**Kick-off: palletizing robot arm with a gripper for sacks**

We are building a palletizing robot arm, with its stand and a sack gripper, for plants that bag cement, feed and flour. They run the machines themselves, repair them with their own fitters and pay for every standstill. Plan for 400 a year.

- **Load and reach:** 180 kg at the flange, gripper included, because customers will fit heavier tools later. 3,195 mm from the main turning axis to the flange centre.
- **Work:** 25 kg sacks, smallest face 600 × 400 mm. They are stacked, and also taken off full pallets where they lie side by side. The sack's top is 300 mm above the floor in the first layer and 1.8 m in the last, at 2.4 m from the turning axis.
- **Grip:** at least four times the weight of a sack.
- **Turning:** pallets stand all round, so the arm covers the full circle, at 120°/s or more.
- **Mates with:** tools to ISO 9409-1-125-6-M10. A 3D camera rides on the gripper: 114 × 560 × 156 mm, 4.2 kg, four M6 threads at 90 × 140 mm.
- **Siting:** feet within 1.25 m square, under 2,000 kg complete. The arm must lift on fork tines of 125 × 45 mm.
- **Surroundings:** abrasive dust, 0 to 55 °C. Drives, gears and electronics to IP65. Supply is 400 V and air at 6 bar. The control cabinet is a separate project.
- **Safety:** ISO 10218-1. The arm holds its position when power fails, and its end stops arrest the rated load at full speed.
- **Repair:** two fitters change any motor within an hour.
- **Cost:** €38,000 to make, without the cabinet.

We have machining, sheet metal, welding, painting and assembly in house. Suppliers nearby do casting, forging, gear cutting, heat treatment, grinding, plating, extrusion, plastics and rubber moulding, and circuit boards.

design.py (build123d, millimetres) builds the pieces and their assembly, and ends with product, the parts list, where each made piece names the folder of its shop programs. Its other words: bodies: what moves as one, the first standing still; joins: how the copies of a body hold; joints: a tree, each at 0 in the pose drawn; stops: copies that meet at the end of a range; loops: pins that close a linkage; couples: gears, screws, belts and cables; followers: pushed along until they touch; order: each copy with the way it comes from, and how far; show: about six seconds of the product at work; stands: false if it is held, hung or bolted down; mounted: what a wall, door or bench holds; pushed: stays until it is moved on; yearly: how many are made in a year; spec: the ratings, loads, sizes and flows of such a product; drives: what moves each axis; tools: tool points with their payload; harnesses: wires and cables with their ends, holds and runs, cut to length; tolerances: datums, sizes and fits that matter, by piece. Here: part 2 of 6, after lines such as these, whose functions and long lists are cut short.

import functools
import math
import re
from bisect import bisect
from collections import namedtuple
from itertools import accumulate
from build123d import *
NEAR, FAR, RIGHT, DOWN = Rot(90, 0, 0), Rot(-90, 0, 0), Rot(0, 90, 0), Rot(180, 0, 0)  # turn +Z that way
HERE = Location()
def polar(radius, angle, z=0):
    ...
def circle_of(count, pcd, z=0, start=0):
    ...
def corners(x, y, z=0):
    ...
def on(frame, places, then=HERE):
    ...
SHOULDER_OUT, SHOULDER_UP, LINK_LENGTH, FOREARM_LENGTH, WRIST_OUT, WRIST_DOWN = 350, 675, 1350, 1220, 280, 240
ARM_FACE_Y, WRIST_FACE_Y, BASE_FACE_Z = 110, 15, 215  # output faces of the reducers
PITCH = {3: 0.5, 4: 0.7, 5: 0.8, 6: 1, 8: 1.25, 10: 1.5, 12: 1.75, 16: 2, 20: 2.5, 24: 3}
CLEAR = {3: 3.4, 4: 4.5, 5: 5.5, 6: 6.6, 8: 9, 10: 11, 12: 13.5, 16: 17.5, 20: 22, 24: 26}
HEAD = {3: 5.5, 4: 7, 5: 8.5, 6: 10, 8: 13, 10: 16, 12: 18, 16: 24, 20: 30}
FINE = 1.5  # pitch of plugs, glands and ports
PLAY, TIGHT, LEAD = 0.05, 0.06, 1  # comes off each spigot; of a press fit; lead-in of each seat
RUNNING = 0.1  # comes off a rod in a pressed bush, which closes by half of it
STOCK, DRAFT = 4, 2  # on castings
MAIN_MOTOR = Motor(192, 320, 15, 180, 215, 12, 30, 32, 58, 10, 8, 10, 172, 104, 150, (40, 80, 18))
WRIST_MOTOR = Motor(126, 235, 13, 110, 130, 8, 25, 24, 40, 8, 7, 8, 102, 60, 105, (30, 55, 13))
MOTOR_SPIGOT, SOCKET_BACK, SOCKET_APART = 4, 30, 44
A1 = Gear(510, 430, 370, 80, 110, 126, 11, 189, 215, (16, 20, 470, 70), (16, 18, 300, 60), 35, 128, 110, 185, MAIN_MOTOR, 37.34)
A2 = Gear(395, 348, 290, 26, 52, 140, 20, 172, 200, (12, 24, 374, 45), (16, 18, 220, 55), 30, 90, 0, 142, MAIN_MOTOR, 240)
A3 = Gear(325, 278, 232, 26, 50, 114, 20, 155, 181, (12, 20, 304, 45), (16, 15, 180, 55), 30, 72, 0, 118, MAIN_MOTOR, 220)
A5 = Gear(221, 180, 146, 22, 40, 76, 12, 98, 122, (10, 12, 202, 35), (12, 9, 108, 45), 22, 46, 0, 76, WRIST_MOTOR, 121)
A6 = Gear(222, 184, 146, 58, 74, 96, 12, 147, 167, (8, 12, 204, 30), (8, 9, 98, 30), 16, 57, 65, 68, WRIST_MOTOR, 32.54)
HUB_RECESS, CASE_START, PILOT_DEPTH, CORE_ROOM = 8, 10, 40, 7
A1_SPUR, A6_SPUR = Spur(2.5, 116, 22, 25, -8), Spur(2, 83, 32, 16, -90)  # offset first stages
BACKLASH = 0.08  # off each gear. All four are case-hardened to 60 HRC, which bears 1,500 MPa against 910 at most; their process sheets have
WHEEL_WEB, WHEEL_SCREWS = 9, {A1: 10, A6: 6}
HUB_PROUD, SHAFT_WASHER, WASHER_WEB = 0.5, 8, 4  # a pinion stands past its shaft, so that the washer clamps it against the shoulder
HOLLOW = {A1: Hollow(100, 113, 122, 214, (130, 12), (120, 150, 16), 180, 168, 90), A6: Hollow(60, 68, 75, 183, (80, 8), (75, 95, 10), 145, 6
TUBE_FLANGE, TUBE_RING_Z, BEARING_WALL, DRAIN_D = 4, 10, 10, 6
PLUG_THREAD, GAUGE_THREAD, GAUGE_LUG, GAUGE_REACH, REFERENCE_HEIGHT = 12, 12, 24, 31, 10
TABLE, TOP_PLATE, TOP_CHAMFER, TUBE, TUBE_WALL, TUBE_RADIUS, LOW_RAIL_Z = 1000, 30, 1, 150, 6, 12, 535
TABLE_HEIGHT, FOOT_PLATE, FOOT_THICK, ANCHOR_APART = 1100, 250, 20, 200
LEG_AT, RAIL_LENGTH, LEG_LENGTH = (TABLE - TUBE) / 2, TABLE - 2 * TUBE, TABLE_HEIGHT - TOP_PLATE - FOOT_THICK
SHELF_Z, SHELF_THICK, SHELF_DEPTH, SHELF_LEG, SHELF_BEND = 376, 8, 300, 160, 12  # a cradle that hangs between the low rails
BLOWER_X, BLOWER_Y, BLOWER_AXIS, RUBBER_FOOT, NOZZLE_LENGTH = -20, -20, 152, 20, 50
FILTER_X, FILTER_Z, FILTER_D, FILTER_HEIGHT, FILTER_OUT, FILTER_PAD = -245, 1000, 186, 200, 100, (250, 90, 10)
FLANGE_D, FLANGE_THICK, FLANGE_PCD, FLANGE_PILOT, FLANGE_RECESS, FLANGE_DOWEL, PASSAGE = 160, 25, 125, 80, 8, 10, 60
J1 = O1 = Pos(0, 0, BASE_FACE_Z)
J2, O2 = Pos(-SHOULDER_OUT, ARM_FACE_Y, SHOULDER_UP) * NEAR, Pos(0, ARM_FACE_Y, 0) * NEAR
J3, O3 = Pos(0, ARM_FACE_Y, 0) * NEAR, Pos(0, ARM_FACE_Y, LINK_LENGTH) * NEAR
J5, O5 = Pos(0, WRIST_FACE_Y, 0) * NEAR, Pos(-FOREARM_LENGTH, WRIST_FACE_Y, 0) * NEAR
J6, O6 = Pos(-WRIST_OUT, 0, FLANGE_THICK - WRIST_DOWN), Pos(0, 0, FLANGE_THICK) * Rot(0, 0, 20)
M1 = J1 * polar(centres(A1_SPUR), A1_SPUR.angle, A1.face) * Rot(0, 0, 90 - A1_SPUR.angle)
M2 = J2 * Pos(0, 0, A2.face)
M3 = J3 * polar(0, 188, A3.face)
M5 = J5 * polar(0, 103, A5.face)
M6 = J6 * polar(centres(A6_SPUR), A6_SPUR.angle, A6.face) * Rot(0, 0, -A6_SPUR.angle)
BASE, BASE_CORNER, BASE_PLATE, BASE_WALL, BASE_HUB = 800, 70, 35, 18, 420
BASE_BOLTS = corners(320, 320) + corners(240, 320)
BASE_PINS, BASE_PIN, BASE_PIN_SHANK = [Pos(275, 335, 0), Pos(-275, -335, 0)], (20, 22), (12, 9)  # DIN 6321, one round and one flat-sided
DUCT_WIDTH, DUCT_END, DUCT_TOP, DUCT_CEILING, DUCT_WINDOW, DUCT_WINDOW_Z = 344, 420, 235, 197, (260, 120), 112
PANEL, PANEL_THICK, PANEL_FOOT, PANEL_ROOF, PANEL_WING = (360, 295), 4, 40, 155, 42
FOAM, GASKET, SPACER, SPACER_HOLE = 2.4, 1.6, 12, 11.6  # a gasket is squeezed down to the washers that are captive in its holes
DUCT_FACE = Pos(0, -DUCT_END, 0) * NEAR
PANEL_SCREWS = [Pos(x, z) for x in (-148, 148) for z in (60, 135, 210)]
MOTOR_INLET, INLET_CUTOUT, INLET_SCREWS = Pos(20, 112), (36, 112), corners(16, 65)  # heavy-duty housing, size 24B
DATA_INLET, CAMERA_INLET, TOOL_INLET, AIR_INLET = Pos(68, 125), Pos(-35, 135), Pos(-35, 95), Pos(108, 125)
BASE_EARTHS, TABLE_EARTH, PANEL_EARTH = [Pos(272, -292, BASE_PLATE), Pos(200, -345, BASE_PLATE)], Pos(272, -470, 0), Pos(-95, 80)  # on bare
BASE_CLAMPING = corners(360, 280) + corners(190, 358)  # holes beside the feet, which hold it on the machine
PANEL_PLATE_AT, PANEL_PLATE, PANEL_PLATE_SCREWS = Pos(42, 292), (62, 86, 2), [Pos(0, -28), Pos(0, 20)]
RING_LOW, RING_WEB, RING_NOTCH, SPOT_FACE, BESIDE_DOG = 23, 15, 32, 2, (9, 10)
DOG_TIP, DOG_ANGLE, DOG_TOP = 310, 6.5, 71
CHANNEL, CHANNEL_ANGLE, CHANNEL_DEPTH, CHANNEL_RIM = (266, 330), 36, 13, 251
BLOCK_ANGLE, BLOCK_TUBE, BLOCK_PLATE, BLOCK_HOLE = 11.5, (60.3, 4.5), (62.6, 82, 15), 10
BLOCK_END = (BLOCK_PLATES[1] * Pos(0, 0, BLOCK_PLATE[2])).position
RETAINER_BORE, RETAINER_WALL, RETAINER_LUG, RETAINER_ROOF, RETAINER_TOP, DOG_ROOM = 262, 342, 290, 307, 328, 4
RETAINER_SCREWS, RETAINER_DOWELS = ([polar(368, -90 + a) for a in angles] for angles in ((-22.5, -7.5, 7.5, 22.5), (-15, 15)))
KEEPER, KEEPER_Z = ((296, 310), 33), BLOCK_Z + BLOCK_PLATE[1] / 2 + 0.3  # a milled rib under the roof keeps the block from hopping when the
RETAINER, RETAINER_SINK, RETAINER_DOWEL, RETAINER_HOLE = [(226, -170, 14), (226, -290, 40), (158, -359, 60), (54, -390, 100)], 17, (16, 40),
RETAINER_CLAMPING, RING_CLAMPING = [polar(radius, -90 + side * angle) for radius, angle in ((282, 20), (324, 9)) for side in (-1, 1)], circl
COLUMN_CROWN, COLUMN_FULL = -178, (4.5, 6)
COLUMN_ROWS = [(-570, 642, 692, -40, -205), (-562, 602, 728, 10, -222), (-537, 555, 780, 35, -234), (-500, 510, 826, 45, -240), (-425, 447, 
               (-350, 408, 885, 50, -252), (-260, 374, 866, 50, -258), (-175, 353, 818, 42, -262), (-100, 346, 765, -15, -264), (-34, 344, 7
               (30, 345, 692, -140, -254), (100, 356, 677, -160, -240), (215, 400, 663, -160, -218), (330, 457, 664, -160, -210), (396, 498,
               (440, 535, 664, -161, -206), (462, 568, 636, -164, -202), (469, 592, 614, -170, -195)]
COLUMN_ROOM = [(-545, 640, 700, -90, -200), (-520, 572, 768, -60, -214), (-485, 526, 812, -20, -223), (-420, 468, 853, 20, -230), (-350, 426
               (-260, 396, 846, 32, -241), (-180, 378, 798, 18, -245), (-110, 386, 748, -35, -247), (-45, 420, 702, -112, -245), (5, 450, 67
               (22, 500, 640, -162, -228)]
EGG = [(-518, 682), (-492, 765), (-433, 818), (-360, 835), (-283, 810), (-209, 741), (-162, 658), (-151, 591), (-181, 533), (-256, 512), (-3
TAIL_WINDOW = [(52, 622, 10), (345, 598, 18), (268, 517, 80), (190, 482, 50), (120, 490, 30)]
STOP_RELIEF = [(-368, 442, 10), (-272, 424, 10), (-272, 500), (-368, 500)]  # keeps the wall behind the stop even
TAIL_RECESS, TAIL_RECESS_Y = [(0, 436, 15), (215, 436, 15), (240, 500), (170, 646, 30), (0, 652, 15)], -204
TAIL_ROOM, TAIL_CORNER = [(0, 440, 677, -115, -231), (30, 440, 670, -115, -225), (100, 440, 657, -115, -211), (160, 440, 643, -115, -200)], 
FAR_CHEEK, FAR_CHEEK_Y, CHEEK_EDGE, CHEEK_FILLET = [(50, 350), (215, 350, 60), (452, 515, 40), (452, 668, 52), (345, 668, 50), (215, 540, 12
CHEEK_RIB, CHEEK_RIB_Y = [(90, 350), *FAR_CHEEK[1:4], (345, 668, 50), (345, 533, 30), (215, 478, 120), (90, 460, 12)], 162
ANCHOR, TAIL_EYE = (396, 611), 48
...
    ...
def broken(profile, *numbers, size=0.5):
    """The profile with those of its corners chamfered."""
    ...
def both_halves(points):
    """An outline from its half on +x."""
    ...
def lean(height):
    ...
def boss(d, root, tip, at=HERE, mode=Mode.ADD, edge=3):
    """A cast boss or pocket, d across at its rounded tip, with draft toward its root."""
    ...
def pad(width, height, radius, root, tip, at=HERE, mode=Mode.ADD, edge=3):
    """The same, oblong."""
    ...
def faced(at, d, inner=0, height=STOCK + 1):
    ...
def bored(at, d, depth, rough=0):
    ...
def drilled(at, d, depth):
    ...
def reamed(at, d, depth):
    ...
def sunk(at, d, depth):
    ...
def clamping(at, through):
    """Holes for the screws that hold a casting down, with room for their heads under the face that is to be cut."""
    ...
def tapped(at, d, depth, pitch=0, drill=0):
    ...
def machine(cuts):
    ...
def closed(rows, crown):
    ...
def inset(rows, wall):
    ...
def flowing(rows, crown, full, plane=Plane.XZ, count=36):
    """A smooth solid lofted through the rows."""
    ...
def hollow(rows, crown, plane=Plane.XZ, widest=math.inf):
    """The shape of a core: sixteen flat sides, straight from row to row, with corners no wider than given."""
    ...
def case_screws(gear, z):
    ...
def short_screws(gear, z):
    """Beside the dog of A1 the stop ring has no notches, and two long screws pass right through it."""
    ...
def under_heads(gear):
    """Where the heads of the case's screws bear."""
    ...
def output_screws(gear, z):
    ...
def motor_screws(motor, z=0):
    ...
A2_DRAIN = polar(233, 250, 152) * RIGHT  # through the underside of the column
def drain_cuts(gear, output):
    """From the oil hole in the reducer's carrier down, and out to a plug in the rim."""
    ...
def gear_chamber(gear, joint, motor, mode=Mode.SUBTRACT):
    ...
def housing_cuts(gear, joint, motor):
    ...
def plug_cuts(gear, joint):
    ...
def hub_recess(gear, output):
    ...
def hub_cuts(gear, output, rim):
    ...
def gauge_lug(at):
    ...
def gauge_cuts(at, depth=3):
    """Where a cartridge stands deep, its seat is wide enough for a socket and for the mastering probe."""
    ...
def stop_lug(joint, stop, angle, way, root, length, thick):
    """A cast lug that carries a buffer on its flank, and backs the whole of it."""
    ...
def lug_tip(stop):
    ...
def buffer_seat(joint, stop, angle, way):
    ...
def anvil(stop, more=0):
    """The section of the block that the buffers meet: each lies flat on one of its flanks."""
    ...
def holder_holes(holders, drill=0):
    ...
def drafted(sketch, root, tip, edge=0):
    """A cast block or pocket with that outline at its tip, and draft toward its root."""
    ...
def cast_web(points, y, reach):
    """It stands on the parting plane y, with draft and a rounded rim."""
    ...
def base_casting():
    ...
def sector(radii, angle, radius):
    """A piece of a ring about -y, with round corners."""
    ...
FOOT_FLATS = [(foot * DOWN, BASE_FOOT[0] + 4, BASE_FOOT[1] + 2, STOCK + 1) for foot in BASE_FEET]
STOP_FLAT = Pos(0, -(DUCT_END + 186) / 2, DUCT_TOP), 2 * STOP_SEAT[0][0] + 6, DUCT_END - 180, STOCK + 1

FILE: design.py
CHANNEL_CORNERS = [polar(radius, -90 + side * CHANNEL_ANGLE, DUCT_TOP) * Pos(inward, -3.5 * side) for radius, inward in zip(CHANNEL, (3.5, -3.5)) for side in (-1, 1)]  # drilled out, so that the block lies flat on each end
BASE_CUTS = [*hub_cuts(A1, O1, BASE_HUB + 4),
             sunk(on(Pos(0, 0, BASE_PLATE + 3), BASE_BOLTS), 48, 3), sunk(on(HERE, BASE_BOLTS, DOWN), CLEAR[24], BASE_PLATE + 3),
             reamed(on(HERE, BASE_PINS, DOWN), BASE_PIN[0], BASE_PIN[1] + 2),
             sunk(on(Pos(0, 0, 3), BASE_EARTHS), 18, 3), tapped(BASE_EARTHS, 8, 15),
             sunk(CHANNEL_CORNERS, 12, CHANNEL_DEPTH), tapped(on(Pos(0, 0, DUCT_TOP), RETAINER_SCREWS), 16, 27, drill=31),
             reamed(on(Pos(0, 0, DUCT_TOP), RETAINER_DOWELS), RETAINER_DOWEL[0], RETAINER_DOWEL[1] / 2)]
BASE_FIRST = [drilled(on(Pos(0, 0, BASE_PLATE + 2), BASE_CLAMPING), CLEAR[6], BASE_PLATE)]
BASE_LAST = [tapped(on(DUCT_FACE, PANEL_SCREWS), 6, 13), holder_holes([DUCT_HOLDER]), *drain_cuts(A1, O1)]


def make_base():
    with BuildPart() as base:
        add(base_casting())
        for at, width, depth, height in (*FOOT_FLATS, STOP_FLAT):
            slab(oblong(width, depth), 0, height, at, Mode.SUBTRACT)
        extrude(Pos(0, 0, DUCT_TOP) * sector(CHANNEL, CHANNEL_ANGLE, 7), -CHANNEL_DEPTH, dir=(0, 0, 1), mode=Mode.SUBTRACT)
        machine(BASE_FIRST + BASE_CUTS + BASE_LAST)
    return base.part


def egg_window(y0, y1):
    with BuildPart() as window:
        with BuildSketch(Plane.XZ.offset(-y0)):
            with BuildLine():
                Spline(EGG, periodic=True)
            make_face()
        extrude(amount=y1 - y0, dir=(0, 1, 0))
    return window.part


def column_room(mode=Mode.SUBTRACT):
    add(hollow(COLUMN_ROOM, COLUMN_CROWN), mode=mode)
    add(egg_window(-280, -200), mode=mode)
    slab(TAIL_RECESS, 110, -TAIL_RECESS_Y, NEAR, mode)
    add(hollow(TAIL_ROOM, COLUMN_CROWN, widest=TAIL_CORNER), mode=mode)
    slab(STOP_RELIEF, -2, 120, NEAR, mode)


EYE_SEAT = Pos(ANCHOR[0], -212, ANCHOR[1]) * NEAR
A1_MOTOR_EARS, MOTOR_EAR = on(M1, motor_screws(MAIN_MOTOR)[2:]), 40  # round the two screws that stand beyond the foot


def column_foot():
    """The foot, and blended into it the ribbed cheek that anchors the counterbalance: 77 to 134 MPa in its root."""
    with BuildPart() as foot:
        slab(FAR_CHEEK, -FAR_CHEEK_Y[1], -FAR_CHEEK_Y[0], NEAR)
        fillet(foot.edges().group_by(Axis.Y)[0], CHEEK_EDGE)
        slab(CHEEK_RIB, -CHEEK_RIB_Y, -FAR_CHEEK_Y[1], NEAR)
        turned([(0, A1.seat - STOCK), (FOOT_D / 2, A1.seat - STOCK), (FOOT_D / 2, A1.seat + 42, 20), (FOOT_D / 2 - 18, A1.seat + 60, 20),
                (FOOT_D / 2 - 20, A1.face + STOCK, 16), (0, A1.face + STOCK)], J1)
        fillet(foot.edges(Select.NEW), CHEEK_FILLET)
    return foot.part


@functools.cache
def column_casting():
    with BuildPart() as casting:
        add(flowing(COLUMN_ROWS, COLUMN_CROWN, COLUMN_FULL))
        column_room()
        slab(TAIL_WINDOW, 120, 280, NEAR, Mode.SUBTRACT)
        disc(CABLE_PORT_D, -60, 170, NEAR * Pos(*CABLE_PORT), Mode.SUBTRACT)
        turned([(0, A2.seat - STOCK), (CUP_D / 2, A2.seat - STOCK, 3), (CUP_D / 2, A2.face + STOCK), (0, A2.face + STOCK)], J2)  # shoulder cup
        add(column_foot())
        turned([(0, -44), (116, -44, 20), (116, STOCK - 1, 3), (0, STOCK - 1)], M1)  # seat of the A1 motor
        boss(MOTOR_EAR, STOCK - 1, -36, A1_MOTOR_EARS)
        slab(oblong(66, 44, 12, -22), -20, 0, on(J1, COLUMN_EARS))
        slab(oblong(310, 84, 0, -5, 30), -24, 0, BOX_AT)  # bridge between the cheeks
        boss(EAR_D - 10, -45, STOCK, ANCHOR_SEAT)
        boss(92, -34, STOCK, EYE_SEAT)
        pad(40, 46, 10, -35, STOCK, POST_AT)
        pad(RATING_PLATE[0] + 6, RATING_PLATE[1] + 6, 8, -14, 0, RATING_AT, edge=2)
        slab(anvil(A2_STOP), A2_STOP.z - A2_STOP.buffer[0] / 2, 104, J2 * Rot(0, 0, A2_STOP.angle))
        slab(STOP_GUSSET, -20, 20, J2 * polar(A2_STOP.radius, A2_STOP.angle) * Location(Plane.YZ))
        for rests, depth in ((COLUMN_RESTS[:2], 20), (COLUMN_RESTS[2:], 27)):
            turned([(0, -depth), (13, -depth), (9, 0), (0, 0)], rests)
        gauge_lug(GAUGES["A1"])
        gauge_lug(GAUGES["A2"])
        gear_chamber(A1, J1, M1)
        gear_chamber(A2, J2, M2)
        pin_core(ANCHOR_SEAT)
    return casting.part


def pin_core(seat, mode=Mode.SUBTRACT):
    boss(PIN_SEAT - 2 * STOCK - 5, 8, -PIN_DEPTH - 9, seat, mode)


def pin_cuts(seat):
    return [bored([seat], PIN_SEAT, PIN_DEPTH + 6)]


COLUMN_CUTS = [faced([M1], 241), faced(A1_MOTOR_EARS, MOTOR_EAR + 10), faced([J1 * Pos(0, 0, A1.face)], 146), faced([OUTRIGGER_AT * Pos(0, 84, 0)], 184), faced([MAST_AT * Pos(0, 30, 0)], 92),
               faced([M2], 250), faced([ANCHOR_SEAT], 100), faced([EYE_SEAT], 100), faced([POST_AT], 68),
               *housing_cuts(A1, J1, M1), *housing_cuts(A2, J2, M2), *pin_cuts(ANCHOR_SEAT), sunk([EYE_SEAT], TAIL_EYE, 68),
               *gauge_cuts(GAUGES["A1"]), *gauge_cuts(GAUGES["A2"]),
               tapped(on(POST_AT, POST_SCREWS), 8, 20), tapped(on(OUTRIGGER_AT, OUTRIGGER_SCREWS), 8, 17), tapped(on(MAST_AT, MAST_SCREWS), 8, 17)]
COLUMN_FIRST = [drilled([J1 * ear * Pos(0, y) for ear in COLUMN_EARS for y in (-9, 9)], CLEAR[6], 24), drilled(on(Pos(0, FAR_CHEEK_Y[0], 0) * NEAR, CHEEK_HOLES), CLEAR[6], 40)]
COLUMN_LAST = [plug_cuts(A1, J1), plug_cuts(A2, J2), tapped([J2 * A2_DRAIN], PLUG_THREAD, 15, FINE, 54), tapped(on(BOX_AT, BOX_SCREWS), 6, 13),
               tapped(on(RATING_AT, RATING_SCREWS), 4, 9)]


def make_column():
    with BuildPart() as column:
        add(column_casting())
        machine(COLUMN_FIRST + COLUMN_CUTS + COLUMN_LAST)
    return column.part


LINK_PLANE = Plane((0, 0, 0), x_dir=(0, 0, 1), z_dir=(0, -1, 0))
LINK_HATCHES = [Pos(0, LINK_FAR, s) * FAR for s in (0, LINK_LENGTH)]
HATCH_SCREWS = circle_of(6, HATCH_PCD)
A2_BUFFERS = [buffer_seat(O2, A2_STOP, angle, way) for angle, way in A2_LUGS]


def link_room():
    """The hollow of the link arm, open through both hatches."""
    rows = inset([*LINK_ROWS[1:-1], LINK_MOUTH], LINK_WALL)
    with BuildPart() as room:
        add(hollow(rows, LINK_CROWN, LINK_PLANE, LINK_CORNER))
        for output, gear, relief in ((O2, A2, 17), (O3, A3, 12)):
            boss(HATCH, -gear.wall - 2, ARM_FACE_Y - LINK_FAR - 50, output)
            turned([(0, -gear.wall - 2), (HATCH / 2 + relief, -gear.wall - 2, 4), (HATCH / 2 + relief, -48), (HATCH / 2 - 4, -76), (0, -76)], output)
    return room.part


@functools.cache
def link_casting():
    crown = ARM_FACE_Y - LINK_CROWN
    with BuildPart() as casting:
        add(flowing(closed(LINK_ROWS, LINK_CROWN), LINK_CROWN, LINK_FULL, LINK_PLANE, 44))
        for output, gear, d in ((O2, A2, SHOULDER_DISC), (O3, A3, ELBOW_DISC)):
            turned([(0, HUB_RECESS + STOCK), (gear.hub / 2 + 16, HUB_RECESS + STOCK), (gear.hub / 2 + 18, 3, 4), (d / 2, 3, 6), (d / 2 + 3, crown), (d / 2 + 2, crown - 5, 3), (0, crown - 5)], output)
            hub_recess(gear, output)
        boss(HATCH_RIM, -100, STOCK, LINK_HATCHES)
        turned([(0, -62), (EAR_D / 2 - 2, -62, 4), (EAR_D / 2, 0), (EAR_D / 2 - 1, 7, 3), (0, 7)], CRANK_SEAT)
        for angle, way in A2_LUGS:
            stop_lug(O2, A2_STOP, angle, way, crown, 90, 38)
        cast_web(LINK_GUSSET, LINK_CROWN, -30)
        put(extrude(outline(anvil(A3_STOP, lean(A3_STOP.z + 36))), 72, taper=DRAFT, mode=Mode.PRIVATE), O3 * polar(0, A3_STOP.angle, -36))
        for reference, stock in zip(LINK_REFERENCES, (2, 4)):
            boss(24, -68, stock, reference)
        pad(*LINK_PAD, -16, STOCK, LINK_SEATS)
        add(link_room(), mode=Mode.SUBTRACT)
        pin_core(CRANK_SEAT)
    return casting.part


LINK_CUTS = [*hub_cuts(A2, O2, A2.hub + 44), *hub_cuts(A3, O3, A3.hub + 44),
             faced(LINK_HATCHES, HATCH_RIM + 10, HATCH - 10), faced(LINK_SEATS, 140),
             sunk([CRANK_SEAT * Pos(0, 0, 8)], PIN_FLANGE[0] + 6, 8), *pin_cuts(CRANK_SEAT),
             tapped([hatch * screw for hatch in LINK_HATCHES for screw in HATCH_SCREWS], 5, 12), holder_holes(LINK_CONDUIT + LINK_HOSE, 26),
             sunk(on(HERE, LINK_REFERENCES, Pos(0, 0, 5)), 26, 5), tapped(LINK_REFERENCES, 6, 13), tapped([LINK_EARTH], 8, 15, drill=26)]
LINK_FIRST = [drilled(on(O2 * Pos(0, 0, 4), LINK_CLAMPING) + on(O2 * Pos(0, 0, -177), LINK_CLAMPING[3:], DOWN), CLEAR[6], 92)]
LINK_LAST = [tapped(A2_BUFFERS, 10, 19), drilled([LINK_VENT], LINK_VENT_D, LINK_WALL + 2), tapped([LINK_BLANK], 8, LINK_WALL + 3)]


def make_link_arm():
    with BuildPart() as link:
        add(link_casting())
        machine(LINK_FIRST + LINK_CUTS + LINK_LAST)
    return link.part


TIP_AT, STEP_AT = Pos(-FOREARM_LENGTH, TIP_FAR, 0) * FAR, O5 * Pos(WRIST_GAP - STEP_RADIUS, 0, 0)
TIP_SCREWS = circle_of(6, TIP_PCD, 0, 30)
PORT_SEATS = [Pos(x, y, z) * FAR for x, z, y in FORE_PORTS]
A3_BUFFERS = [buffer_seat(J3, A3_STOP, angle, way) for angle, way in A3_LUGS]


def forearm_room():
    """The hollow of the forearm, open through two ports."""
    with BuildPart() as room:
        add(hollow(inset(FORE_ROWS[1:-1], FORE_WALL), FORE_CROWN, widest=FORE_CORNER))
        disc(2 * (STEP_RADIUS + FORE_WALL + 4), -FORE_WALL - 6, 100, STEP_AT, Mode.SUBTRACT)
        disc(TIP_D - 8, -120, 100, O5, Mode.SUBTRACT)
        disc(ELBOW_D - 10, 0, A3.face + 20, J3, Mode.SUBTRACT)
        boss(FORE_PORT_D - 2 * STOCK - 4, -45, 45, PORT_SEATS)
        boss(16, -50, -CLIP_ROOF, FORE_CLIP * CLIP_SCREW)  # hollows the boss of the clip
    return room.part


@functools.cache
def forearm_casting():
    crown, tip_crown = ARM_FACE_Y - FORE_CROWN, WRIST_FACE_Y - FORE_CROWN
    with BuildPart() as casting:
        add(flowing(closed(FORE_ROWS, FORE_CROWN), FORE_CROWN, FORE_FULL, count=44))
        boss(2 * STEP_RADIUS, 100, 2, STEP_AT, Mode.SUBTRACT, 5)  # step for the wrist housing
        turned([(0, HUB_RECESS + STOCK), (TIP_D / 2, HUB_RECESS + STOCK, 4), (TIP_D / 2 + 1, tip_crown), (TIP_D / 2 - 2, WRIST_FACE_Y - TIP_FAR - STOCK, 4),
                (0, WRIST_FACE_Y - TIP_FAR - STOCK)], O5)
        turned([(0, A3.seat - STOCK), (ELBOW_D / 2 - 10, A3.seat - STOCK, 4), (ELBOW_D / 2, crown), (ELBOW_D / 2 - 4, A3.face - 14, 26),
                (ELBOW_PAD / 2, A3.face + STOCK, 6), (0, A3.face + STOCK)], J3)
        for web, reach in ((FORE_TAB, 4), (FORE_TAB, -36), (FORE_WEB, 20), (FORE_WEB, -10)):
            cast_web(web, FORE_CROWN, reach)
        add(flowing(FORE_CREASE, -58, (1.5, 2), count=8))
        turned([(0, -36), (22, -36), (15, 0, 3), (0, 0)], FORE_CLIP * CLIP_SCREW)
        for (angle, way), thick in zip(A3_LUGS, (56, 100)):
            stop_lug(J3, A3_STOP, angle, way, crown, 82, thick)
        pad(*LUG_POCKET, lug_tip(A3_STOP) - 1, LUG_FLOOR, J3 * polar(220, A3_LUGS[1][0]) * Pos(0, -LUG_FLANK - LUG_POCKET[1] / 2), Mode.SUBTRACT, 5)  # the lug on the thin wall is a box with a wide foot
        for tip in (16, -GAUGE_LUG):
            pad(78, 42, 19, crown - A3.seat - GAUGE_LUG, tip, GAUGES["A3"] * Pos(-19, 0, 0))
        boss(FORE_PORT_RIM, -20, STOCK, PORT_SEATS)
        pad(*FORE_PAD, -38, STOCK, on(HERE, FORE_PADS, FAR))
        add(forearm_room(), mode=Mode.SUBTRACT)
        boss(TIP_HATCH, WRIST_FACE_Y - TIP_FAR - STOCK - 1, -A5.wall - 2, O5, Mode.SUBTRACT)
        hub_recess(A5, O5)
        gear_chamber(A3, J3, M3)
    return casting.part


FOREARM_CUTS = [faced([M3], ELBOW_PAD + 24), *housing_cuts(A3, J3, M3), *hub_cuts(A5, O5, TIP_D + 4),
                faced([TIP_AT], TIP_D + 4, TIP_HATCH - 10), faced(PORT_SEATS, FORE_PORT_RIM + 6), bored(PORT_SEATS, FORE_PORT_D, 10, FORE_PORT_D - 12),
                faced(on(HERE, FORE_PADS, FAR), 132), holder_holes(FORE_CONDUIT + FORE_HOSE, 26),
                tapped(on(TIP_AT, TIP_SCREWS), 5, 12), *gauge_cuts(GAUGES["A3"], 17), *gauge_cuts(GAUGES["A5"], TIP_FAR - WRIST_FACE_Y - A5.wall), plug_cuts(A3, J3)]
FOREARM_FIRST = [drilled(on(J3 * Pos(0, 0, A3.face + 1), FORE_CLAMPING) + on(J3, FORE_CLAMPING, DOWN), CLEAR[6], 92)]
FOREARM_LAST = [tapped(A3_BUFFERS, 10, 19), tapped([FORE_CLIP * CLIP_SCREW], 6, CLIP_ROOF + 2), tapped([FORE_BLANK], 8, FORE_WALL + 3)]


def make_forearm():
    with BuildPart() as forearm:
        add(forearm_casting())
        machine(FOREARM_FIRST + FOREARM_CUTS + FOREARM_LAST)
    return forearm.part


def wrist_room():
    """The hollow of the waist, open below."""
    with BuildPart() as room:
        add(hollow(WRIST_ROOM, WRIST_CROWN))
        disc(2 * WRIST_GAP + 24, -120, A5.seat + 15, J5, Mode.SUBTRACT)
        disc(WRIST_DRUM - 12, 0, 200, [J5, J6], Mode.SUBTRACT)
        disc(36, 0, 45, WRIST_DRAIN)
    return room.part

@functools.cache
def wrist_casting():
    r = WRIST_DRUM / 2
    with BuildPart() as casting:
        add(flowing(WRIST_ROWS, WRIST_CROWN, WRIST_FULL, count=14))
        boss(2 * WRIST_GAP, -120, A5.seat + 3, J5, Mode.SUBTRACT)  # room for the forearm's tip
        for gear, joint in ((A5, J5), (A6, J6)):
            turned([(0, gear.seat - STOCK), (r, gear.seat - STOCK, 4), (r - 2, gear.face - 16, 24), (r - 26, gear.face + STOCK, 6), (0, gear.face + STOCK)], joint)
        turned([(0, POD_BOTTOM - A6.face), (POD_D / 2 - 14, POD_BOTTOM - A6.face, 24), (POD_D / 2, -26, 20), (POD_D / 2, STOCK - 1, 3), (0, STOCK - 1)], M6)
        pad(80, 34, 8, -24, STOCK, WRIST_CONDUIT)
        for lug in (GAUGES["A6"], *WRIST_EARS):
            gauge_lug(lug)
        add(wrist_room(), mode=Mode.SUBTRACT)
        gear_chamber(A5, J5, M5)
        gear_chamber(A6, J6, M6)
    return casting.part


WRIST_CUTS = [faced([M5], 200), faced([M6], 162, height=14), faced([J6 * Pos(0, 0, A6.face)], 160, height=14), faced([WRIST_CONDUIT], 90),
              *housing_cuts(A5, J5, M5), *housing_cuts(A6, J6, M6), holder_holes([WRIST_CONDUIT]), gauge_cuts(GAUGES["A6"])[0]]
WRIST_FIRST = [drilled(on(HERE, [*WRIST_EARS, GAUGES["A6"]], Pos(0, 0, 2)), CLEAR[6], GAUGE_LUG + 3)]
WRIST_LAST = [plug_cuts(A5, J5), plug_cuts(A6, J6), gauge_cuts(GAUGES["A6"])[1], tapped([J6 * Pos(0, 0, A6.face) * FEED_TAB], 6, 12)]


def make_wrist_housing():
    with BuildPart() as housing:
        add(wrist_casting())
        machine(WRIST_FIRST + WRIST_CUTS + WRIST_LAST)
    return housing.part


# ---------------------------------------------------------------- pedestal

def box_tube(width, height, wall, radius, length):
    slab(oblong(width, height, radius), -length / 2, length / 2)
    slab(oblong(width - 2 * wall, height - 2 * wall, radius - wall), -length / 2, length / 2, mode=Mode.SUBTRACT)


def plate(points, thick, holes=(), cuts=()):
    """A flat piece on z = 0, with plain holes as (places, diameter)."""
    with BuildPart() as part:
        with BuildSketch():
            add(outline(points))
            for places, d in holes:
                with Locations(*places):
                    Circle(d / 2, mode=Mode.SUBTRACT)
        extrude(amount=thick, dir=(0, 0, 1))
        machine(cuts)
    return part.part


def through(places, thread, thick, pitch=0):
    return tapped(on(Pos(0, 0, thick), places), thread, thick + 2 * (pitch or PITCH[thread]) + 0.5, pitch)


TUBE_VENT = [drilled([Pos(0, TUBE / 2, 0) * FAR], 6, TUBE_WALL + 2)]
TOP_CUTS = [through(BASE_BOLTS, 24, TOP_PLATE), reamed(on(Pos(0, 0, TOP_PLATE), BASE_PINS), BASE_PIN_SHANK[0], TOP_PLATE + 1), tapped([Pos(0, 0, TOP_PLATE) * TABLE_EARTH], 8, 15)]
BLOWER_FEET = [Pos(x, y) for x in (-124, 124) for y in (-100, 10)]
FILTER_SCREWS = corners(108, 28)
SHELF_HOLES = on(Pos(BLOWER_X, BLOWER_Y), BLOWER_FEET)
FILTER_PAD_CUTS = [through(FILTER_SCREWS, 8, FILTER_PAD[2])]


def make_leg(length=LEG_LENGTH):
    with BuildPart() as leg:
        box_tube(TUBE, TUBE, TUBE_WALL, TUBE_RADIUS, length)
        machine(TUBE_VENT)
    return leg.part


def make_rail():
    return make_leg(RAIL_LENGTH)


def top_blank(stock=0):
    return plate(oblong(TABLE, TABLE, TUBE_RADIUS), TOP_PLATE + stock)


def make_top_plate():
    with BuildPart() as top:
        add(top_blank())
        chamfer(top.edges().filter_by(Plane.XY), TOP_CHAMFER)
        machine(TOP_CUTS)
    return top.part


def make_foot_plate():
    return plate(oblong(FOOT_PLATE, FOOT_PLATE, 12), FOOT_THICK, [(corners(ANCHOR_APART / 2, ANCHOR_APART / 2), 18)])


def make_shelf():
    with BuildPart() as shelf:
        slab(channel_section(RAIL_LENGTH, SHELF_LEG, SHELF_THICK, SHELF_BEND), -SHELF_DEPTH / 2, SHELF_DEPTH / 2, NEAR)
        disc(CLEAR[8], 0, SHELF_THICK, SHELF_HOLES, Mode.SUBTRACT)
    return shelf.part


def make_filter_pad(cuts=FILTER_PAD_CUTS):
    return plate(oblong(*FILTER_PAD[:2], 6), FILTER_PAD[2], cuts=cuts)


# ---------------------------------------------------------------- fittings of base and column

BLOCK_CUTS = [drilled([Pos(0, BLOCK_TUBE[0] / 2, 0) * FAR], BLOCK_HOLE, BLOCK_TUBE[0] + 1)]  # the first fold starts here


def make_sliding_stop():
    """A mitred tube, welded between two plates; the block slides in grease. In an overrun it folds at about 175 kN over 63 mm, and is then renewed:
    that takes 11 kJ, against 9.9 in arm, rotor and 180 kg at full reach and speed."""
    (d, wall), half = BLOCK_TUBE, BLOCK_END.X
    mitre = d * math.tan(math.radians(BLOCK_ANGLE))
    with BuildPart() as tube:
        ring(d, d - 2 * wall, -2 * half, 2 * half)
        slab([(-d, mitre - half), (d, -mitre - half), (d, half + mitre), (-d, half - mitre)], -d, d, NEAR, Mode.INTERSECT)
        machine(BLOCK_CUTS)
    return tube.part


def make_stop_plate():
    return plate(oblong(*BLOCK_PLATE[:2], 2), BLOCK_PLATE[2])


@functools.cache
def retainer_casting():
    low, high, wall = DUCT_TOP - STOCK, RETAINER_TOP + STOCK, DOG_TIP + DOG_ROOM
    with BuildPart() as casting:
        add(drafted(outline(both_halves(RETAINER)), high, low))
        turned([(0, high), (RETAINER_BORE, high), (RETAINER_BORE + lean(high - RETAINER_LUG), RETAINER_LUG, 2), (wall, RETAINER_LUG, 6), (wall + lean(RETAINER_LUG - low), low), (0, low)],
               mode=Mode.SUBTRACT)  # way of the dog
        add(drafted(sector((CHANNEL_RIM - 10, RETAINER_WALL), CHANNEL_ANGLE, 10), low, RETAINER_ROOF, 3), mode=Mode.SUBTRACT)
        add(drafted(sector(*KEEPER, 6), RETAINER_ROOF, KEEPER_Z - STOCK))
    return casting.part


RETAINER_FIRST = clamping(on(Pos(0, 0, RETAINER_TOP + STOCK), RETAINER_CLAMPING), 28)
KEEPER_CUT = Pos(0, 0, KEEPER_Z - STOCK) * sector((KEEPER[0][0] - 5, KEEPER[0][1] + 5), KEEPER[1] + 1.5, 11)
RETAINER_CUTS = [sunk(on(Pos(0, 0, RETAINER_TOP), RETAINER_SCREWS), HEAD[16] + 2, RETAINER_SINK), drilled(on(Pos(0, 0, DUCT_TOP), RETAINER_SCREWS, DOWN), CLEAR[16], RETAINER_TOP - RETAINER_SINK - DUCT_TOP + 1),
                 reamed(on(Pos(0, 0, DUCT_TOP), RETAINER_DOWELS, DOWN), RETAINER_HOLE, RETAINER_DOWEL[1] / 2 + 2), tapped([A1_REFERENCE], 6, 13)]


def make_stop_retainer():
    """A hood over the channel. The dog passes under a lug at each of its ends, and the block bears on the lug above and on the base below."""
    with BuildPart() as retainer:
        add(retainer_casting())
        split(bisect_by=Plane.XY.offset(DUCT_TOP), keep=Keep.TOP)
        split(bisect_by=Plane.XY.offset(RETAINER_TOP), keep=Keep.BOTTOM)
        extrude(KEEPER_CUT, STOCK, dir=(0, 0, 1), mode=Mode.SUBTRACT)
        machine(RETAINER_FIRST + RETAINER_CUTS)
    return retainer.part


RING_PARTING, RING_FACE, LONG_SCREWS = under_heads(A1) - SPOT_FACE, Pos(0, 0, A1.under), [case_screws(A1, RING_LOW)[k] for k in BESIDE_DOG]
RING_FIRST = clamping(on(Pos(0, 0, A1.under + STOCK), RING_CLAMPING), 63)
RING_CUTS = [faced([RING_FACE], A1.od + 6, A1.pilot - 20), bored([RING_FACE], A1.pilot, A1.under - RING_LOW + 0.5, A1.pilot - 2 * STOCK - 4), drilled(short_screws(A1, A1.under), CLEAR[16], RING_WEB + SPOT_FACE + 1),
             drilled(on(Pos(0, 0, A1.under - RING_LOW), LONG_SCREWS), CLEAR[16], A1.under - RING_LOW + 1), sunk(on(HERE, short_screws(A1, RING_PARTING) + LONG_SCREWS, DOWN), HEAD[16] + 2, SPOT_FACE)]


@functools.cache
def ring_casting():
    r, bore, top = A1.od / 2, A1.pilot / 2 - STOCK - lean(RING_PARTING - RING_LOW), A1.under + STOCK
    with BuildSketch() as plan:
        Circle(r)
        add(Rot(0, 0, -90) * sector((bore, DOG_TIP), DOG_ANGLE, 12))
        fillet([corner for corner in plan.vertices() if corner.X < 0 and abs(Vector(corner).length - r) < 0.1], 10)
    with BuildPart() as casting:
        for tip, edge in ((RING_LOW, 5), (DOG_TOP, 7)):
            add(drafted(plan.sketch.wire().offset_2d(-lean(tip - RING_PARTING)), RING_PARTING, tip, edge))
        turned([(0, RING_PARTING), (r, RING_PARTING), (r - lean(top - RING_PARTING), top), (0, top)])
        turned([(0, RING_LOW), (A1.pilot / 2 - STOCK, RING_LOW), (bore, RING_PARTING), (bore + lean(top - RING_PARTING), top), (0, top)], mode=Mode.SUBTRACT)
        pad(60, RING_NOTCH, 12, RING_LOW - 1, RING_PARTING, on(HERE, short_screws(A1, 0), Pos(14.5, 0)), Mode.SUBTRACT, 2)
    return casting.part


def make_stop_ring():
    with BuildPart() as stop_ring:
        add(ring_casting())
        machine(RING_FIRST + RING_CUTS)
    return stop_ring.part


def revolved(profile, cuts=()):
    with BuildPart() as part:
        with BuildSketch(Plane.XZ):
            add(outline(profile))
        revolve(axis=Axis.Z)
        machine(cuts)
    return part.part


def angle_section(leg, other, thick, radius):
    """A bent angle with its outer corner on the origin and its legs along +x and +y."""
    return [(0, 0, radius + thick), (leg, 0), (leg, thick), (thick, thick, radius), (thick, other), (0, other)]


def channel_section(width, leg, thick, radius):
    """A bent channel with its back on y = 0."""
    w = width / 2
    return [(-w, leg), (-w, 0, radius + thick), (w, 0, radius + thick), (w, leg), (w - thick, leg), (w - thick, thick, radius), (thick - w, thick, radius), (thick - w, leg)]


PANEL_TOP, PANEL_NOTCH = PANEL_FOOT + PANEL[1], 3 * PANEL_THICK
PANEL_CUTS = [tapped(on(MOTOR_INLET, INLET_SCREWS) + on(PANEL_PLATE_AT, PANEL_PLATE_SCREWS), 4, 6), tapped([DATA_INLET], 20, 8, FINE), tapped([CAMERA_INLET, TOOL_INLET, AIR_INLET], 16, 8, FINE), tapped([PANEL_EARTH], 8, 7)]
ROOF_NOTCH = (18, 24)  # round the reference pin


def make_connector_panel():
    with BuildPart() as panel:
        slab(channel_section(PANEL[0], PANEL_WING, PANEL_THICK, PANEL_THICK), PANEL_FOOT, PANEL_TOP - PANEL_NOTCH, FAR)
        roof = Location(Plane((0, PANEL_TOP, 0), (0, -1, 0), (1, 0, 0)))
        slab(angle_section(2 * PANEL_NOTCH, PANEL_ROOF, PANEL_THICK, PANEL_THICK), PANEL_NOTCH - PANEL[0] / 2, PANEL[0] / 2 - PANEL_NOTCH, roof)
        slab(oblong(*INLET_CUTOUT, 3), -PANEL_THICK, 0, MOTOR_INLET, Mode.SUBTRACT)
        disc(CLEAR[6], -PANEL_THICK, 0, PANEL_SCREWS, Mode.SUBTRACT)
        slab(oblong(*ROOF_NOTCH), -PANEL_THICK, 0, Pos(0, PANEL_TOP, ROOF_NOTCH[1] / 2 - PANEL_ROOF) * FAR, Mode.SUBTRACT)
        machine(PANEL_CUTS)
    return panel.part


def make_panel_plate():
    return plate(oblong(*PANEL_PLATE[:2], 3), PANEL_PLATE[2], [(PANEL_PLATE_SCREWS, CLEAR[4])])


def make_rating_plate():
    return plate(oblong(*RATING_PLATE[:2], 5), RATING_PLATE[2], [(RATING_SCREWS, CLEAR[4])])


PANEL_GASKET = oblong(DUCT_WIDTH - 14, DUCT_TOP - PANEL_FOOT, 5, 0, (DUCT_TOP + PANEL_FOOT) / 2), oblong(*DUCT_WINDOW, 16, 0, DUCT_WINDOW_Z), PANEL_SCREWS, SPACER_HOLE
LID_GASKET = oblong(*BOX[:2], 11), oblong(BOX[0] - 2 * BOX_WALL, BOX[1] - 2 * BOX_WALL, 34), LID_SCREWS, SPACER_HOLE


def gasket(rim, window, screws, d):
    with BuildPart() as seal:
        add(plate(rim, FOAM, [(screws, d)]))
        slab(window, 0, FOAM, mode=Mode.SUBTRACT)
    return seal.part


def make_panel_gasket():
    return gasket(*PANEL_GASKET)


MAST_CUTS, OUTRIGGER_CUTS = [holder_holes(MAST_HOLDERS)], [holder_holes(OUTRIGGER_HOLDERS)]
BRANCH_ENDS = [Pos(0, 0, BRANCH_RAIL[1]) * Rot(0, 0, 180), Pos(BRANCH_GAP, 0, BRANCH_RAIL[1])]
BRANCH_CUTS = [drilled(on(BRANCH_ENDS[0], HOLDER_SCREWS), CLEAR[6], BRANCH_RAIL[1] + 1), holder_holes(BRANCH_ENDS[1:])]
MAST_BEND, YOKE_BEND = 12, 8


def mast_outline(foot):
    """Its upright and its arm, from that height up."""
    half, (reach, side) = MAST[0] / 2, MAST_ARM
    low, high = ((MAST_END * Pos(reach, y)).position for y in (-side, side))
    slope = math.tan(math.radians(MAST_END.orientation.Z))
    return [(-half, foot), (half, foot), (half, low.Y - slope * (low.X - half), 40), (low.X, low.Y, 8), (high.X, high.Y, 8), (-half, high.Y - slope * (high.X + half), 60)]


def make_harness_bracket():
    knee = MAST_THICK + MAST_BEND + 4
    with BuildPart() as bracket:
        slab(angle_section(MAST[1], knee, MAST_THICK, MAST_BEND), -MAST[0] / 2, MAST[0] / 2, Location(Plane.YZ))
        slab(mast_outline(knee), -MAST_THICK, 0, NEAR)
        disc(CLEAR[8], 0, MAST_THICK, MAST_SCREWS, Mode.SUBTRACT)
        machine(MAST_CUTS)
    return bracket.part


def make_branch_rail(cuts=BRANCH_CUTS):
    return plate(oblong(BRANCH_GAP + 78, BRANCH_RAIL[0], 8, BRANCH_GAP / 2), BRANCH_RAIL[1], cuts=cuts)


def make_hose_post():
    foot, waist = POST_FOOT[0] / 2, POST_FOOT[1] / 2
    with BuildPart() as post:
        with BuildSketch():
            add(outline(both_halves([(foot, -waist, 6), (foot, waist, 12), (POST_WIDTH / 2, waist + 14, 12), (POST_WIDTH / 2, POST_TOP, 20)])))
            with Locations((0, POST_TOP - TIE_BRIDGE - TIE_SLOT[0] / 2)):
                SlotOverall(*TIE_SLOT, rotation=90, mode=Mode.SUBTRACT)
            with Locations(*POST_SCREWS):
                Circle(CLEAR[8] / 2, mode=Mode.SUBTRACT)
        extrude(amount=POST_THICK, dir=(0, 0, 1))
    return post.part


def make_outrigger(cuts=OUTRIGGER_CUTS):
    return plate(oblong(*OUTRIGGER, 14, 0, OUTRIGGER[1] / 2), OUTRIGGER_THICK, [(OUTRIGGER_SCREWS, CLEAR[8])], cuts)


def make_hub_cover():
    return cover(HATCH_RIM, HATCH_SCREWS)


def make_tip_cover():
    return cover(TIP_D - 6, TIP_SCREWS)


def cover(d, screws):
    with BuildPart() as lid:
        with BuildSketch():
            Circle(d / 2)
            with Locations(*screws):
                Circle(CLEAR[5] / 2, mode=Mode.SUBTRACT)
        extrude(amount=COVER_THICK)
    return lid.part


def stud(thread, length, way=-1, at=0, pitch=0):
    """The outline of a threaded end from its tip to its shoulder, with a relief."""
    pitch = pitch or PITCH[thread]
    r, root = thread / 2, thread / 2 - 0.7 * pitch
    return [(x, at + way * z) for x, z in ((0, length), (root, length), (r, length - 0.7 * pitch), (r, 2 * pitch), (root, 2 * pitch), (root, 0))]


REFERENCE_PIN = [*stud(6, 11), (6, 0), (6, REFERENCE_HEIGHT - 3), (3, REFERENCE_HEIGHT), (0, REFERENCE_HEIGHT)]
TOMMY_HOLE = [drilled([Pos(6, 0, 3.5) * RIGHT], 3, 13)]


def make_reference_pin():
    return revolved(REFERENCE_PIN, TOMMY_HOLE)


ARM_PIN, ARM_SCREW = Pos(*A6_REFERENCE) * FAR, Pos(ARM_FOOT[1], ARM_SCREW_Z) * RIGHT
ARM = [(ARM_FOOT[0], 3, 1), (ARM_FOOT[1], 3, 3), (ARM_FOOT[1], A6_REFERENCE[1], 2), (123, A6_REFERENCE[1], 2), (116, 28, 12), (ARM_FOOT[0], 28, 1)]
ARM_CUTS = [drilled([ARM_SCREW], CLEAR[8], ARM_FOOT[1] - ARM_FOOT[0] + 1), tapped([ARM_PIN], 6, 13)]


def make_reference_arm():
    with BuildPart() as arm:
        extrude(outline(ARM), ARM_THICK / 2, both=True)
        machine(ARM_CUTS)
    return arm.part


# ---------------------------------------------------------------- gearing of A1 and A6, and the tool flange

def toothed(module, teeth):
    """An involute wheel, pressure angle 20, with a tooth on +x."""
    pitch, pressure = module * teeth / 2, math.radians(20)
    base, tip, root = pitch * math.cos(pressure), pitch + module, pitch - 1.25 * module

    def half_angle(r):
        roll = math.acos(min(base / r, 1))
        return (math.pi * module / 2 - BACKLASH) / (2 * pitch) + math.tan(pressure) - pressure - math.tan(roll) + roll

    def spot(r, k, side):
        angle = 2 * math.pi * k / teeth + side * half_angle(r)
        return r * math.cos(angle), r * math.sin(angle)

    foot, edges = max(base, root), []
    for k in range(teeth):
        for side in (-1, 1):
            edges.append(Edge.make_three_point_arc(*(spot(r, k, side) for r in (foot, (foot + tip) / 2, tip))))
            if foot > root:
                edges.append(Edge.make_line(spot(root, k, side), spot(foot, k, side)))
        edges += [Edge.make_line(spot(tip, k, -1), spot(tip, k, 1)), Edge.make_line(spot(root, k, 1), spot(root, k + 1, -1))]
    return Face(Wire(edges))


def wheel_screws(gear, z):
    return circle_of(WHEEL_SCREWS.get(gear, 0), gear.tube + 30, z)


def wheel_profile(gear, spur):
    bore, tip = gear.tube / 2 + 7, spur.module * (spur.wheel / 2 + 1)
    rim = tip - 7 * spur.module
    return broken([(bore, 0), (tip, 0), (tip, spur.width), (rim, spur.width), (rim - 3, WHEEL_WEB), (bore, WHEEL_WEB)], 0)


def wheel_cuts(gear):
    return [drilled(wheel_screws(gear, WHEEL_WEB), CLEAR[6], WHEEL_WEB + 1)]


def pinion_profile(motor, spur):
    bore, tip, hub, length = motor.shaft / 2, spur.module * (spur.pinion / 2 + 1), motor.shaft / 2 + 8, motor.shaft_length - MOTOR_SPIGOT + HUB_PROUD
    return broken([(bore, 0), (tip, 0), (tip, spur.width + 2), (hub, spur.width + 2), (hub, length), (bore, length)], 0, 1, 4, 5)


def keyway_depth(motor):
    return motor.shaft / 2 + 3.3


def gear_wheel(profile, module, teeth, cuts=(), motor=None):
    with BuildPart() as wheel:
        extrude(toothed(module, teeth), 60, dir=(0, 0, 1))
        turned([(r + 0.01 * (r == max(profile)[0]), z) for r, z in profile], mode=Mode.INTERSECT)
        machine(cuts)
        if motor:
            slab(oblong(keyway_depth(motor), motor.key, 0, keyway_depth(motor) / 2), 0, 60, mode=Mode.SUBTRACT)  # DIN 6885
    return wheel.part


def make_a1_wheel():
    return gear_wheel(wheel_profile(A1, A1_SPUR), A1_SPUR.module, A1_SPUR.wheel, wheel_cuts(A1))


def make_a6_wheel():
    return gear_wheel(wheel_profile(A6, A6_SPUR), A6_SPUR.module, A6_SPUR.wheel, wheel_cuts(A6))


def make_a1_pinion():
    return gear_wheel(pinion_profile(MAIN_MOTOR, A1_SPUR), A1_SPUR.module, A1_SPUR.pinion, motor=MAIN_MOTOR)


def make_a6_pinion():
    return gear_wheel(pinion_profile(WRIST_MOTOR, A6_SPUR), A6_SPUR.module, A6_SPUR.pinion, motor=WRIST_MOTOR)


def washer_profile(d, bore, thick):
    return broken([(bore / 2, 0), (d / 2, 0), (d / 2, thick), (bore / 2, thick)], 1, 2)


def shaft_washer_profile(d, screw_d):
    bore, recess = CLEAR[screw_d] / 2, HEAD[screw_d] / 2 + 1
    return broken([(bore, 0), (d / 2, 0), (d / 2, SHAFT_WASHER), (recess, SHAFT_WASHER), (recess, WASHER_WEB), (bore, WASHER_WEB)], 1, 2)


A1_WASHER, A6_WASHER = shaft_washer_profile(44, MAIN_MOTOR.end_screw), shaft_washer_profile(34, WRIST_MOTOR.end_screw)
CENTRING_RING = washer_profile(FLANGE_PILOT - PLAY, PASSAGE, 13.7)


def make_a1_shaft_washer():
    return revolved(A1_WASHER)


def make_a6_shaft_washer():
    return revolved(A6_WASHER)


def guard_profile(gear):
    """It is pressed in up to its flange, and a ring seals its seat. The track of the lip seal is thinner, and passes the seat untouched."""
    h, end = HOLLOW[gear], inside(gear).low - 2
    seat, r = (h.seat + TIGHT) / 2, gear.tube / 2
    return broken([(h.bore / 2, 0), (h.flange / 2, 0), (h.flange / 2, TUBE_FLANGE), (seat, TUBE_FLANGE), *groove(seat, TUBE_RING_Z, -1, THIN_GROOVE, 2.8), (seat, end - 4),
                   (r, end), (r, h.top), (h.bore / 2, h.top)], 0, 10, 11, size=0.8)


def make_a1_guard_tube():
    return revolved(guard_profile(A1))


def make_a6_guard_tube():
    return revolved(guard_profile(A6))


FLANGE = broken([(FLANGE_PILOT / 2, 0), (FLANGE_D / 2, 0), (FLANGE_D / 2, FLANGE_THICK + HUB_RECESS), (A6.hub / 2, FLANGE_THICK + HUB_RECESS), (A6.hub / 2, FLANGE_THICK),
                 (PASSAGE / 2, FLANGE_THICK), (PASSAGE / 2, FLANGE_RECESS), (FLANGE_PILOT / 2, FLANGE_RECESS)], 0, 1, 2, 3, size=LEAD)
TOOL_SCREWS, TOOL_DOWEL = circle_of(6, FLANGE_PCD, 0, 30), polar(FLANGE_PCD / 2, 0)
FLANGE_CUTS = [sunk(on(O6, output_screws(A6, -FLANGE_THICK), DOWN), 14, FLANGE_THICK - A6.wall), drilled(on(O6, output_screws(A6, -A6.wall), DOWN), CLEAR[8], A6.wall + 1),
               reamed([TOOL_DOWEL * DOWN], FLANGE_DOWEL, 12)]
ARM_SEAT, ARM_SLOT = ARM_AT * Pos(ARM_FOOT[0], ARM_SCREW_Z) * RIGHT, oblong(ARM_THICK + PLAY, 56, 6)
FLANGE_THREADS = [tapped(on(HERE, TOOL_SCREWS, DOWN), 10, 20, drill=FLANGE_THICK + 1), tapped([ARM_SEAT], 8, 12.5, drill=15.5), *drain_cuts(A6, O6)]


def make_tool_flange():
    with BuildPart() as flange:
        turned(FLANGE)
        slab(ARM_SLOT, 0, FLANGE_D / 2 - ARM_FOOT[0] + 1, ARM_SEAT, Mode.SUBTRACT)
        machine(FLANGE_CUTS + FLANGE_THREADS)
    return flange.part


# ---------------------------------------------------------------- counterbalance

EYE_NIPPLE, CAP_NIPPLE = polar(EYE_D / 2, -60) * RIGHT, polar(BARREL / 2, 0) * RIGHT


def bearing_cuts(at=HERE):
    """The seat of an eye's bearing, and the lip behind it."""
    _, d, width = EYE_BEARING
    return [bored([at * Pos(0, 0, EYE_THICK / 2)], d - TIGHT / 2, (EYE_THICK + width) / 2), sunk([at * Pos(0, 0, -width / 2)], d - 5, (EYE_THICK - width) / 2 + 0.5)]


def dowel_holes(at, spare=0):
    depth = BARREL_DOWEL[1] / 2 + spare
    return reamed(at, BARREL_DOWEL[0], depth)._replace(drill=depth + 0.5, angle=118)


def grease_way(nipple):
    """It leads into the groove of the outer ring."""
    return tapped([nipple], 6, 8, drill=round(nipple.position.length - EYE_BEARING[1] / 2) + 3)


EYE_CUTS = [*bearing_cuts(), tapped([Pos(EYE_LENGTH, 0, 0) * RIGHT], STUD, STUD_LENGTH + 2.5, FINE, STUD_LENGTH + 5), grease_way(EYE_NIPPLE)]


def eye_outline():
    with BuildSketch() as sketch:
        Circle(EYE_D / 2)
        Rectangle(EYE_LENGTH, EYE_SHANK, align=(Align.MIN, Align.CENTER))
        fillet(sketch.vertices().filter_by_position(Axis.X, 10, EYE_LENGTH - 10), 30)
    return sketch.sketch


def make_balancer_eye():
    with BuildPart() as part:
        extrude(eye_outline(), EYE_THICK / 2, both=True)
        machine(EYE_CUTS)
    return part.part


CAP_FACE = EYE_LENGTH + CAP_THICK
CAP = broken([(0, -45), (26, -45), (BARREL / 2, -20), (BARREL / 2, CAP_FACE), ((BARREL_BORE - PLAY) / 2, CAP_FACE), ((BARREL_BORE - PLAY) / 2, CAP_FACE + 6), (0, CAP_FACE + 6)], 3, 5, size=LEAD)
CAP_FLATS = [(Pos(0, side * EYE_THICK / 2, EYE_LENGTH - 60) * facing, BARREL + 26, 120, (BARREL - EYE_THICK) / 2) for side, facing in ((1, FAR), (-1, NEAR))]
BREATHER_AT, BREATHER_WAY = polar(BARREL / 2, 180, CAP_FACE - CAP_THICK / 2) * RIGHT, polar(21, 180, CAP_FACE + 6)
CAP_CUTS = bearing_cuts(FAR)
CAP_LAST = [drilled(on(Pos(0, 0, CAP_FACE), CAP_SCREWS), CLEAR[10], CAP_THICK + 1), dowel_holes([Pos(0, 0, CAP_FACE) * BARREL_DOWEL_AT], 2),
            drilled([BREATHER_WAY], 6, 16), tapped([BREATHER_AT], 10, 10, 1, 30), grease_way(CAP_NIPPLE)]
BARREL_SECTION = broken([(BARREL_BORE / 2, 0), (BARREL / 2, 0), (BARREL / 2, BARREL_LENGTH), ((BARREL_SPIGOT[0] - PLAY) / 2, BARREL_LENGTH),
                         ((BARREL_SPIGOT[0] - PLAY) / 2, BARREL_LENGTH + BARREL_SPIGOT[1]), (BARREL_BORE / 2, BARREL_LENGTH + BARREL_SPIGOT[1])], 0, 1, 2, size=LEAD)
BARREL_TOP = Pos(0, 0, BARREL_LENGTH) * HEAD_ROLL
BARREL_CUTS = [tapped(on(HERE, CAP_SCREWS, DOWN) + on(BARREL_TOP, BARREL_SCREWS), 10, 23), dowel_holes([BARREL_DOWEL_AT * DOWN, BARREL_TOP * BARREL_DOWEL_AT])]
ROD = broken([*stud(STUD, STUD_LENGTH, pitch=FINE), ((ROD_D - RUNNING) / 2, 0), ((ROD_D - RUNNING) / 2, ROD_LENGTH), *stud(STUD, STUD_LENGTH, 1, ROD_LENGTH, FINE)[::-1]], 6, 7, size=LEAD)
SEAL_CORD, GROOVE_DEPTH, GROOVE_WIDTH, THIN_GROOVE = 3, 2.4, 4, 1.6


def groove(r, z, way, depth=GROOVE_DEPTH, width=GROOVE_WIDTH):
    return [(r, z - width / 2), (r + way * depth, z - width / 2), (r + way * depth, z + width / 2), (r, z + width / 2)]


PISTON_R, STUD_SEAT = (BARREL_BORE - RUNNING) / 2, STUD / 2 - 0.7 * FINE + THIN_GROOVE  # a ring in the relief of the rod seals the thread
PISTON = broken([(STUD / 2, 0), (PISTON_R, 0), *groove(PISTON_R, PISTON_LENGTH / 2, -1, PISTON_R - PISTON_SEAL[0] / 2, PISTON_SEAL[2] + 1), (PISTON_R, PISTON_LENGTH),
                 (STUD_SEAT, PISTON_LENGTH), (STUD_SEAT, PISTON_LENGTH - 2 * FINE), (STUD / 2, PISTON_LENGTH - 2 * FINE)], 1, 6, 7)

GLAND_LENGTH, GLAND_R, GLAND_NOSE = GLAND[2] - GLAND[1], (GLAND[0] + TIGHT) / 2, 22.4
ROD_GLAND = broken([(ROD_D / 2, 0), (GLAND_R, 0), (GLAND_R, GLAND_LENGTH - THIN_GROOVE), (GLAND_NOSE, GLAND_LENGTH - THIN_GROOVE), (GLAND_NOSE, GLAND_LENGTH), (ROD_D / 2, GLAND_LENGTH),
                    *groove(ROD_D / 2, ROD_SEAL_Z, 1, (ROD_SEAL[1] - ROD_D) / 2, ROD_SEAL[2] + 1)[::-1]], 0, 1, 2, 5)
HEAD_CORNER = (polar(HEAD_REACH, 60) * Pos(0, -24)).position
HEAD_OUTLINE = [(-50, -50, 45), (50, -50, 45), (HEAD_CORNER.X, HEAD_CORNER.Y, 10), (0, HEAD_REACH / math.cos(math.radians(30)), 30), (-HEAD_CORNER.X, HEAD_CORNER.Y, 10)]
OIL_WAYS = [polar(HEAD_REACH, a, OIL_WAY_Z) * RIGHT for a in (60, 120)]
ACCUMULATOR_SEATS, DIAL_AT = on(Pos(0, 0, PORT_FACE), ACCUMULATORS, DOWN), Pos(0, 0, HEAD_THICK) * ACCUMULATORS[0]
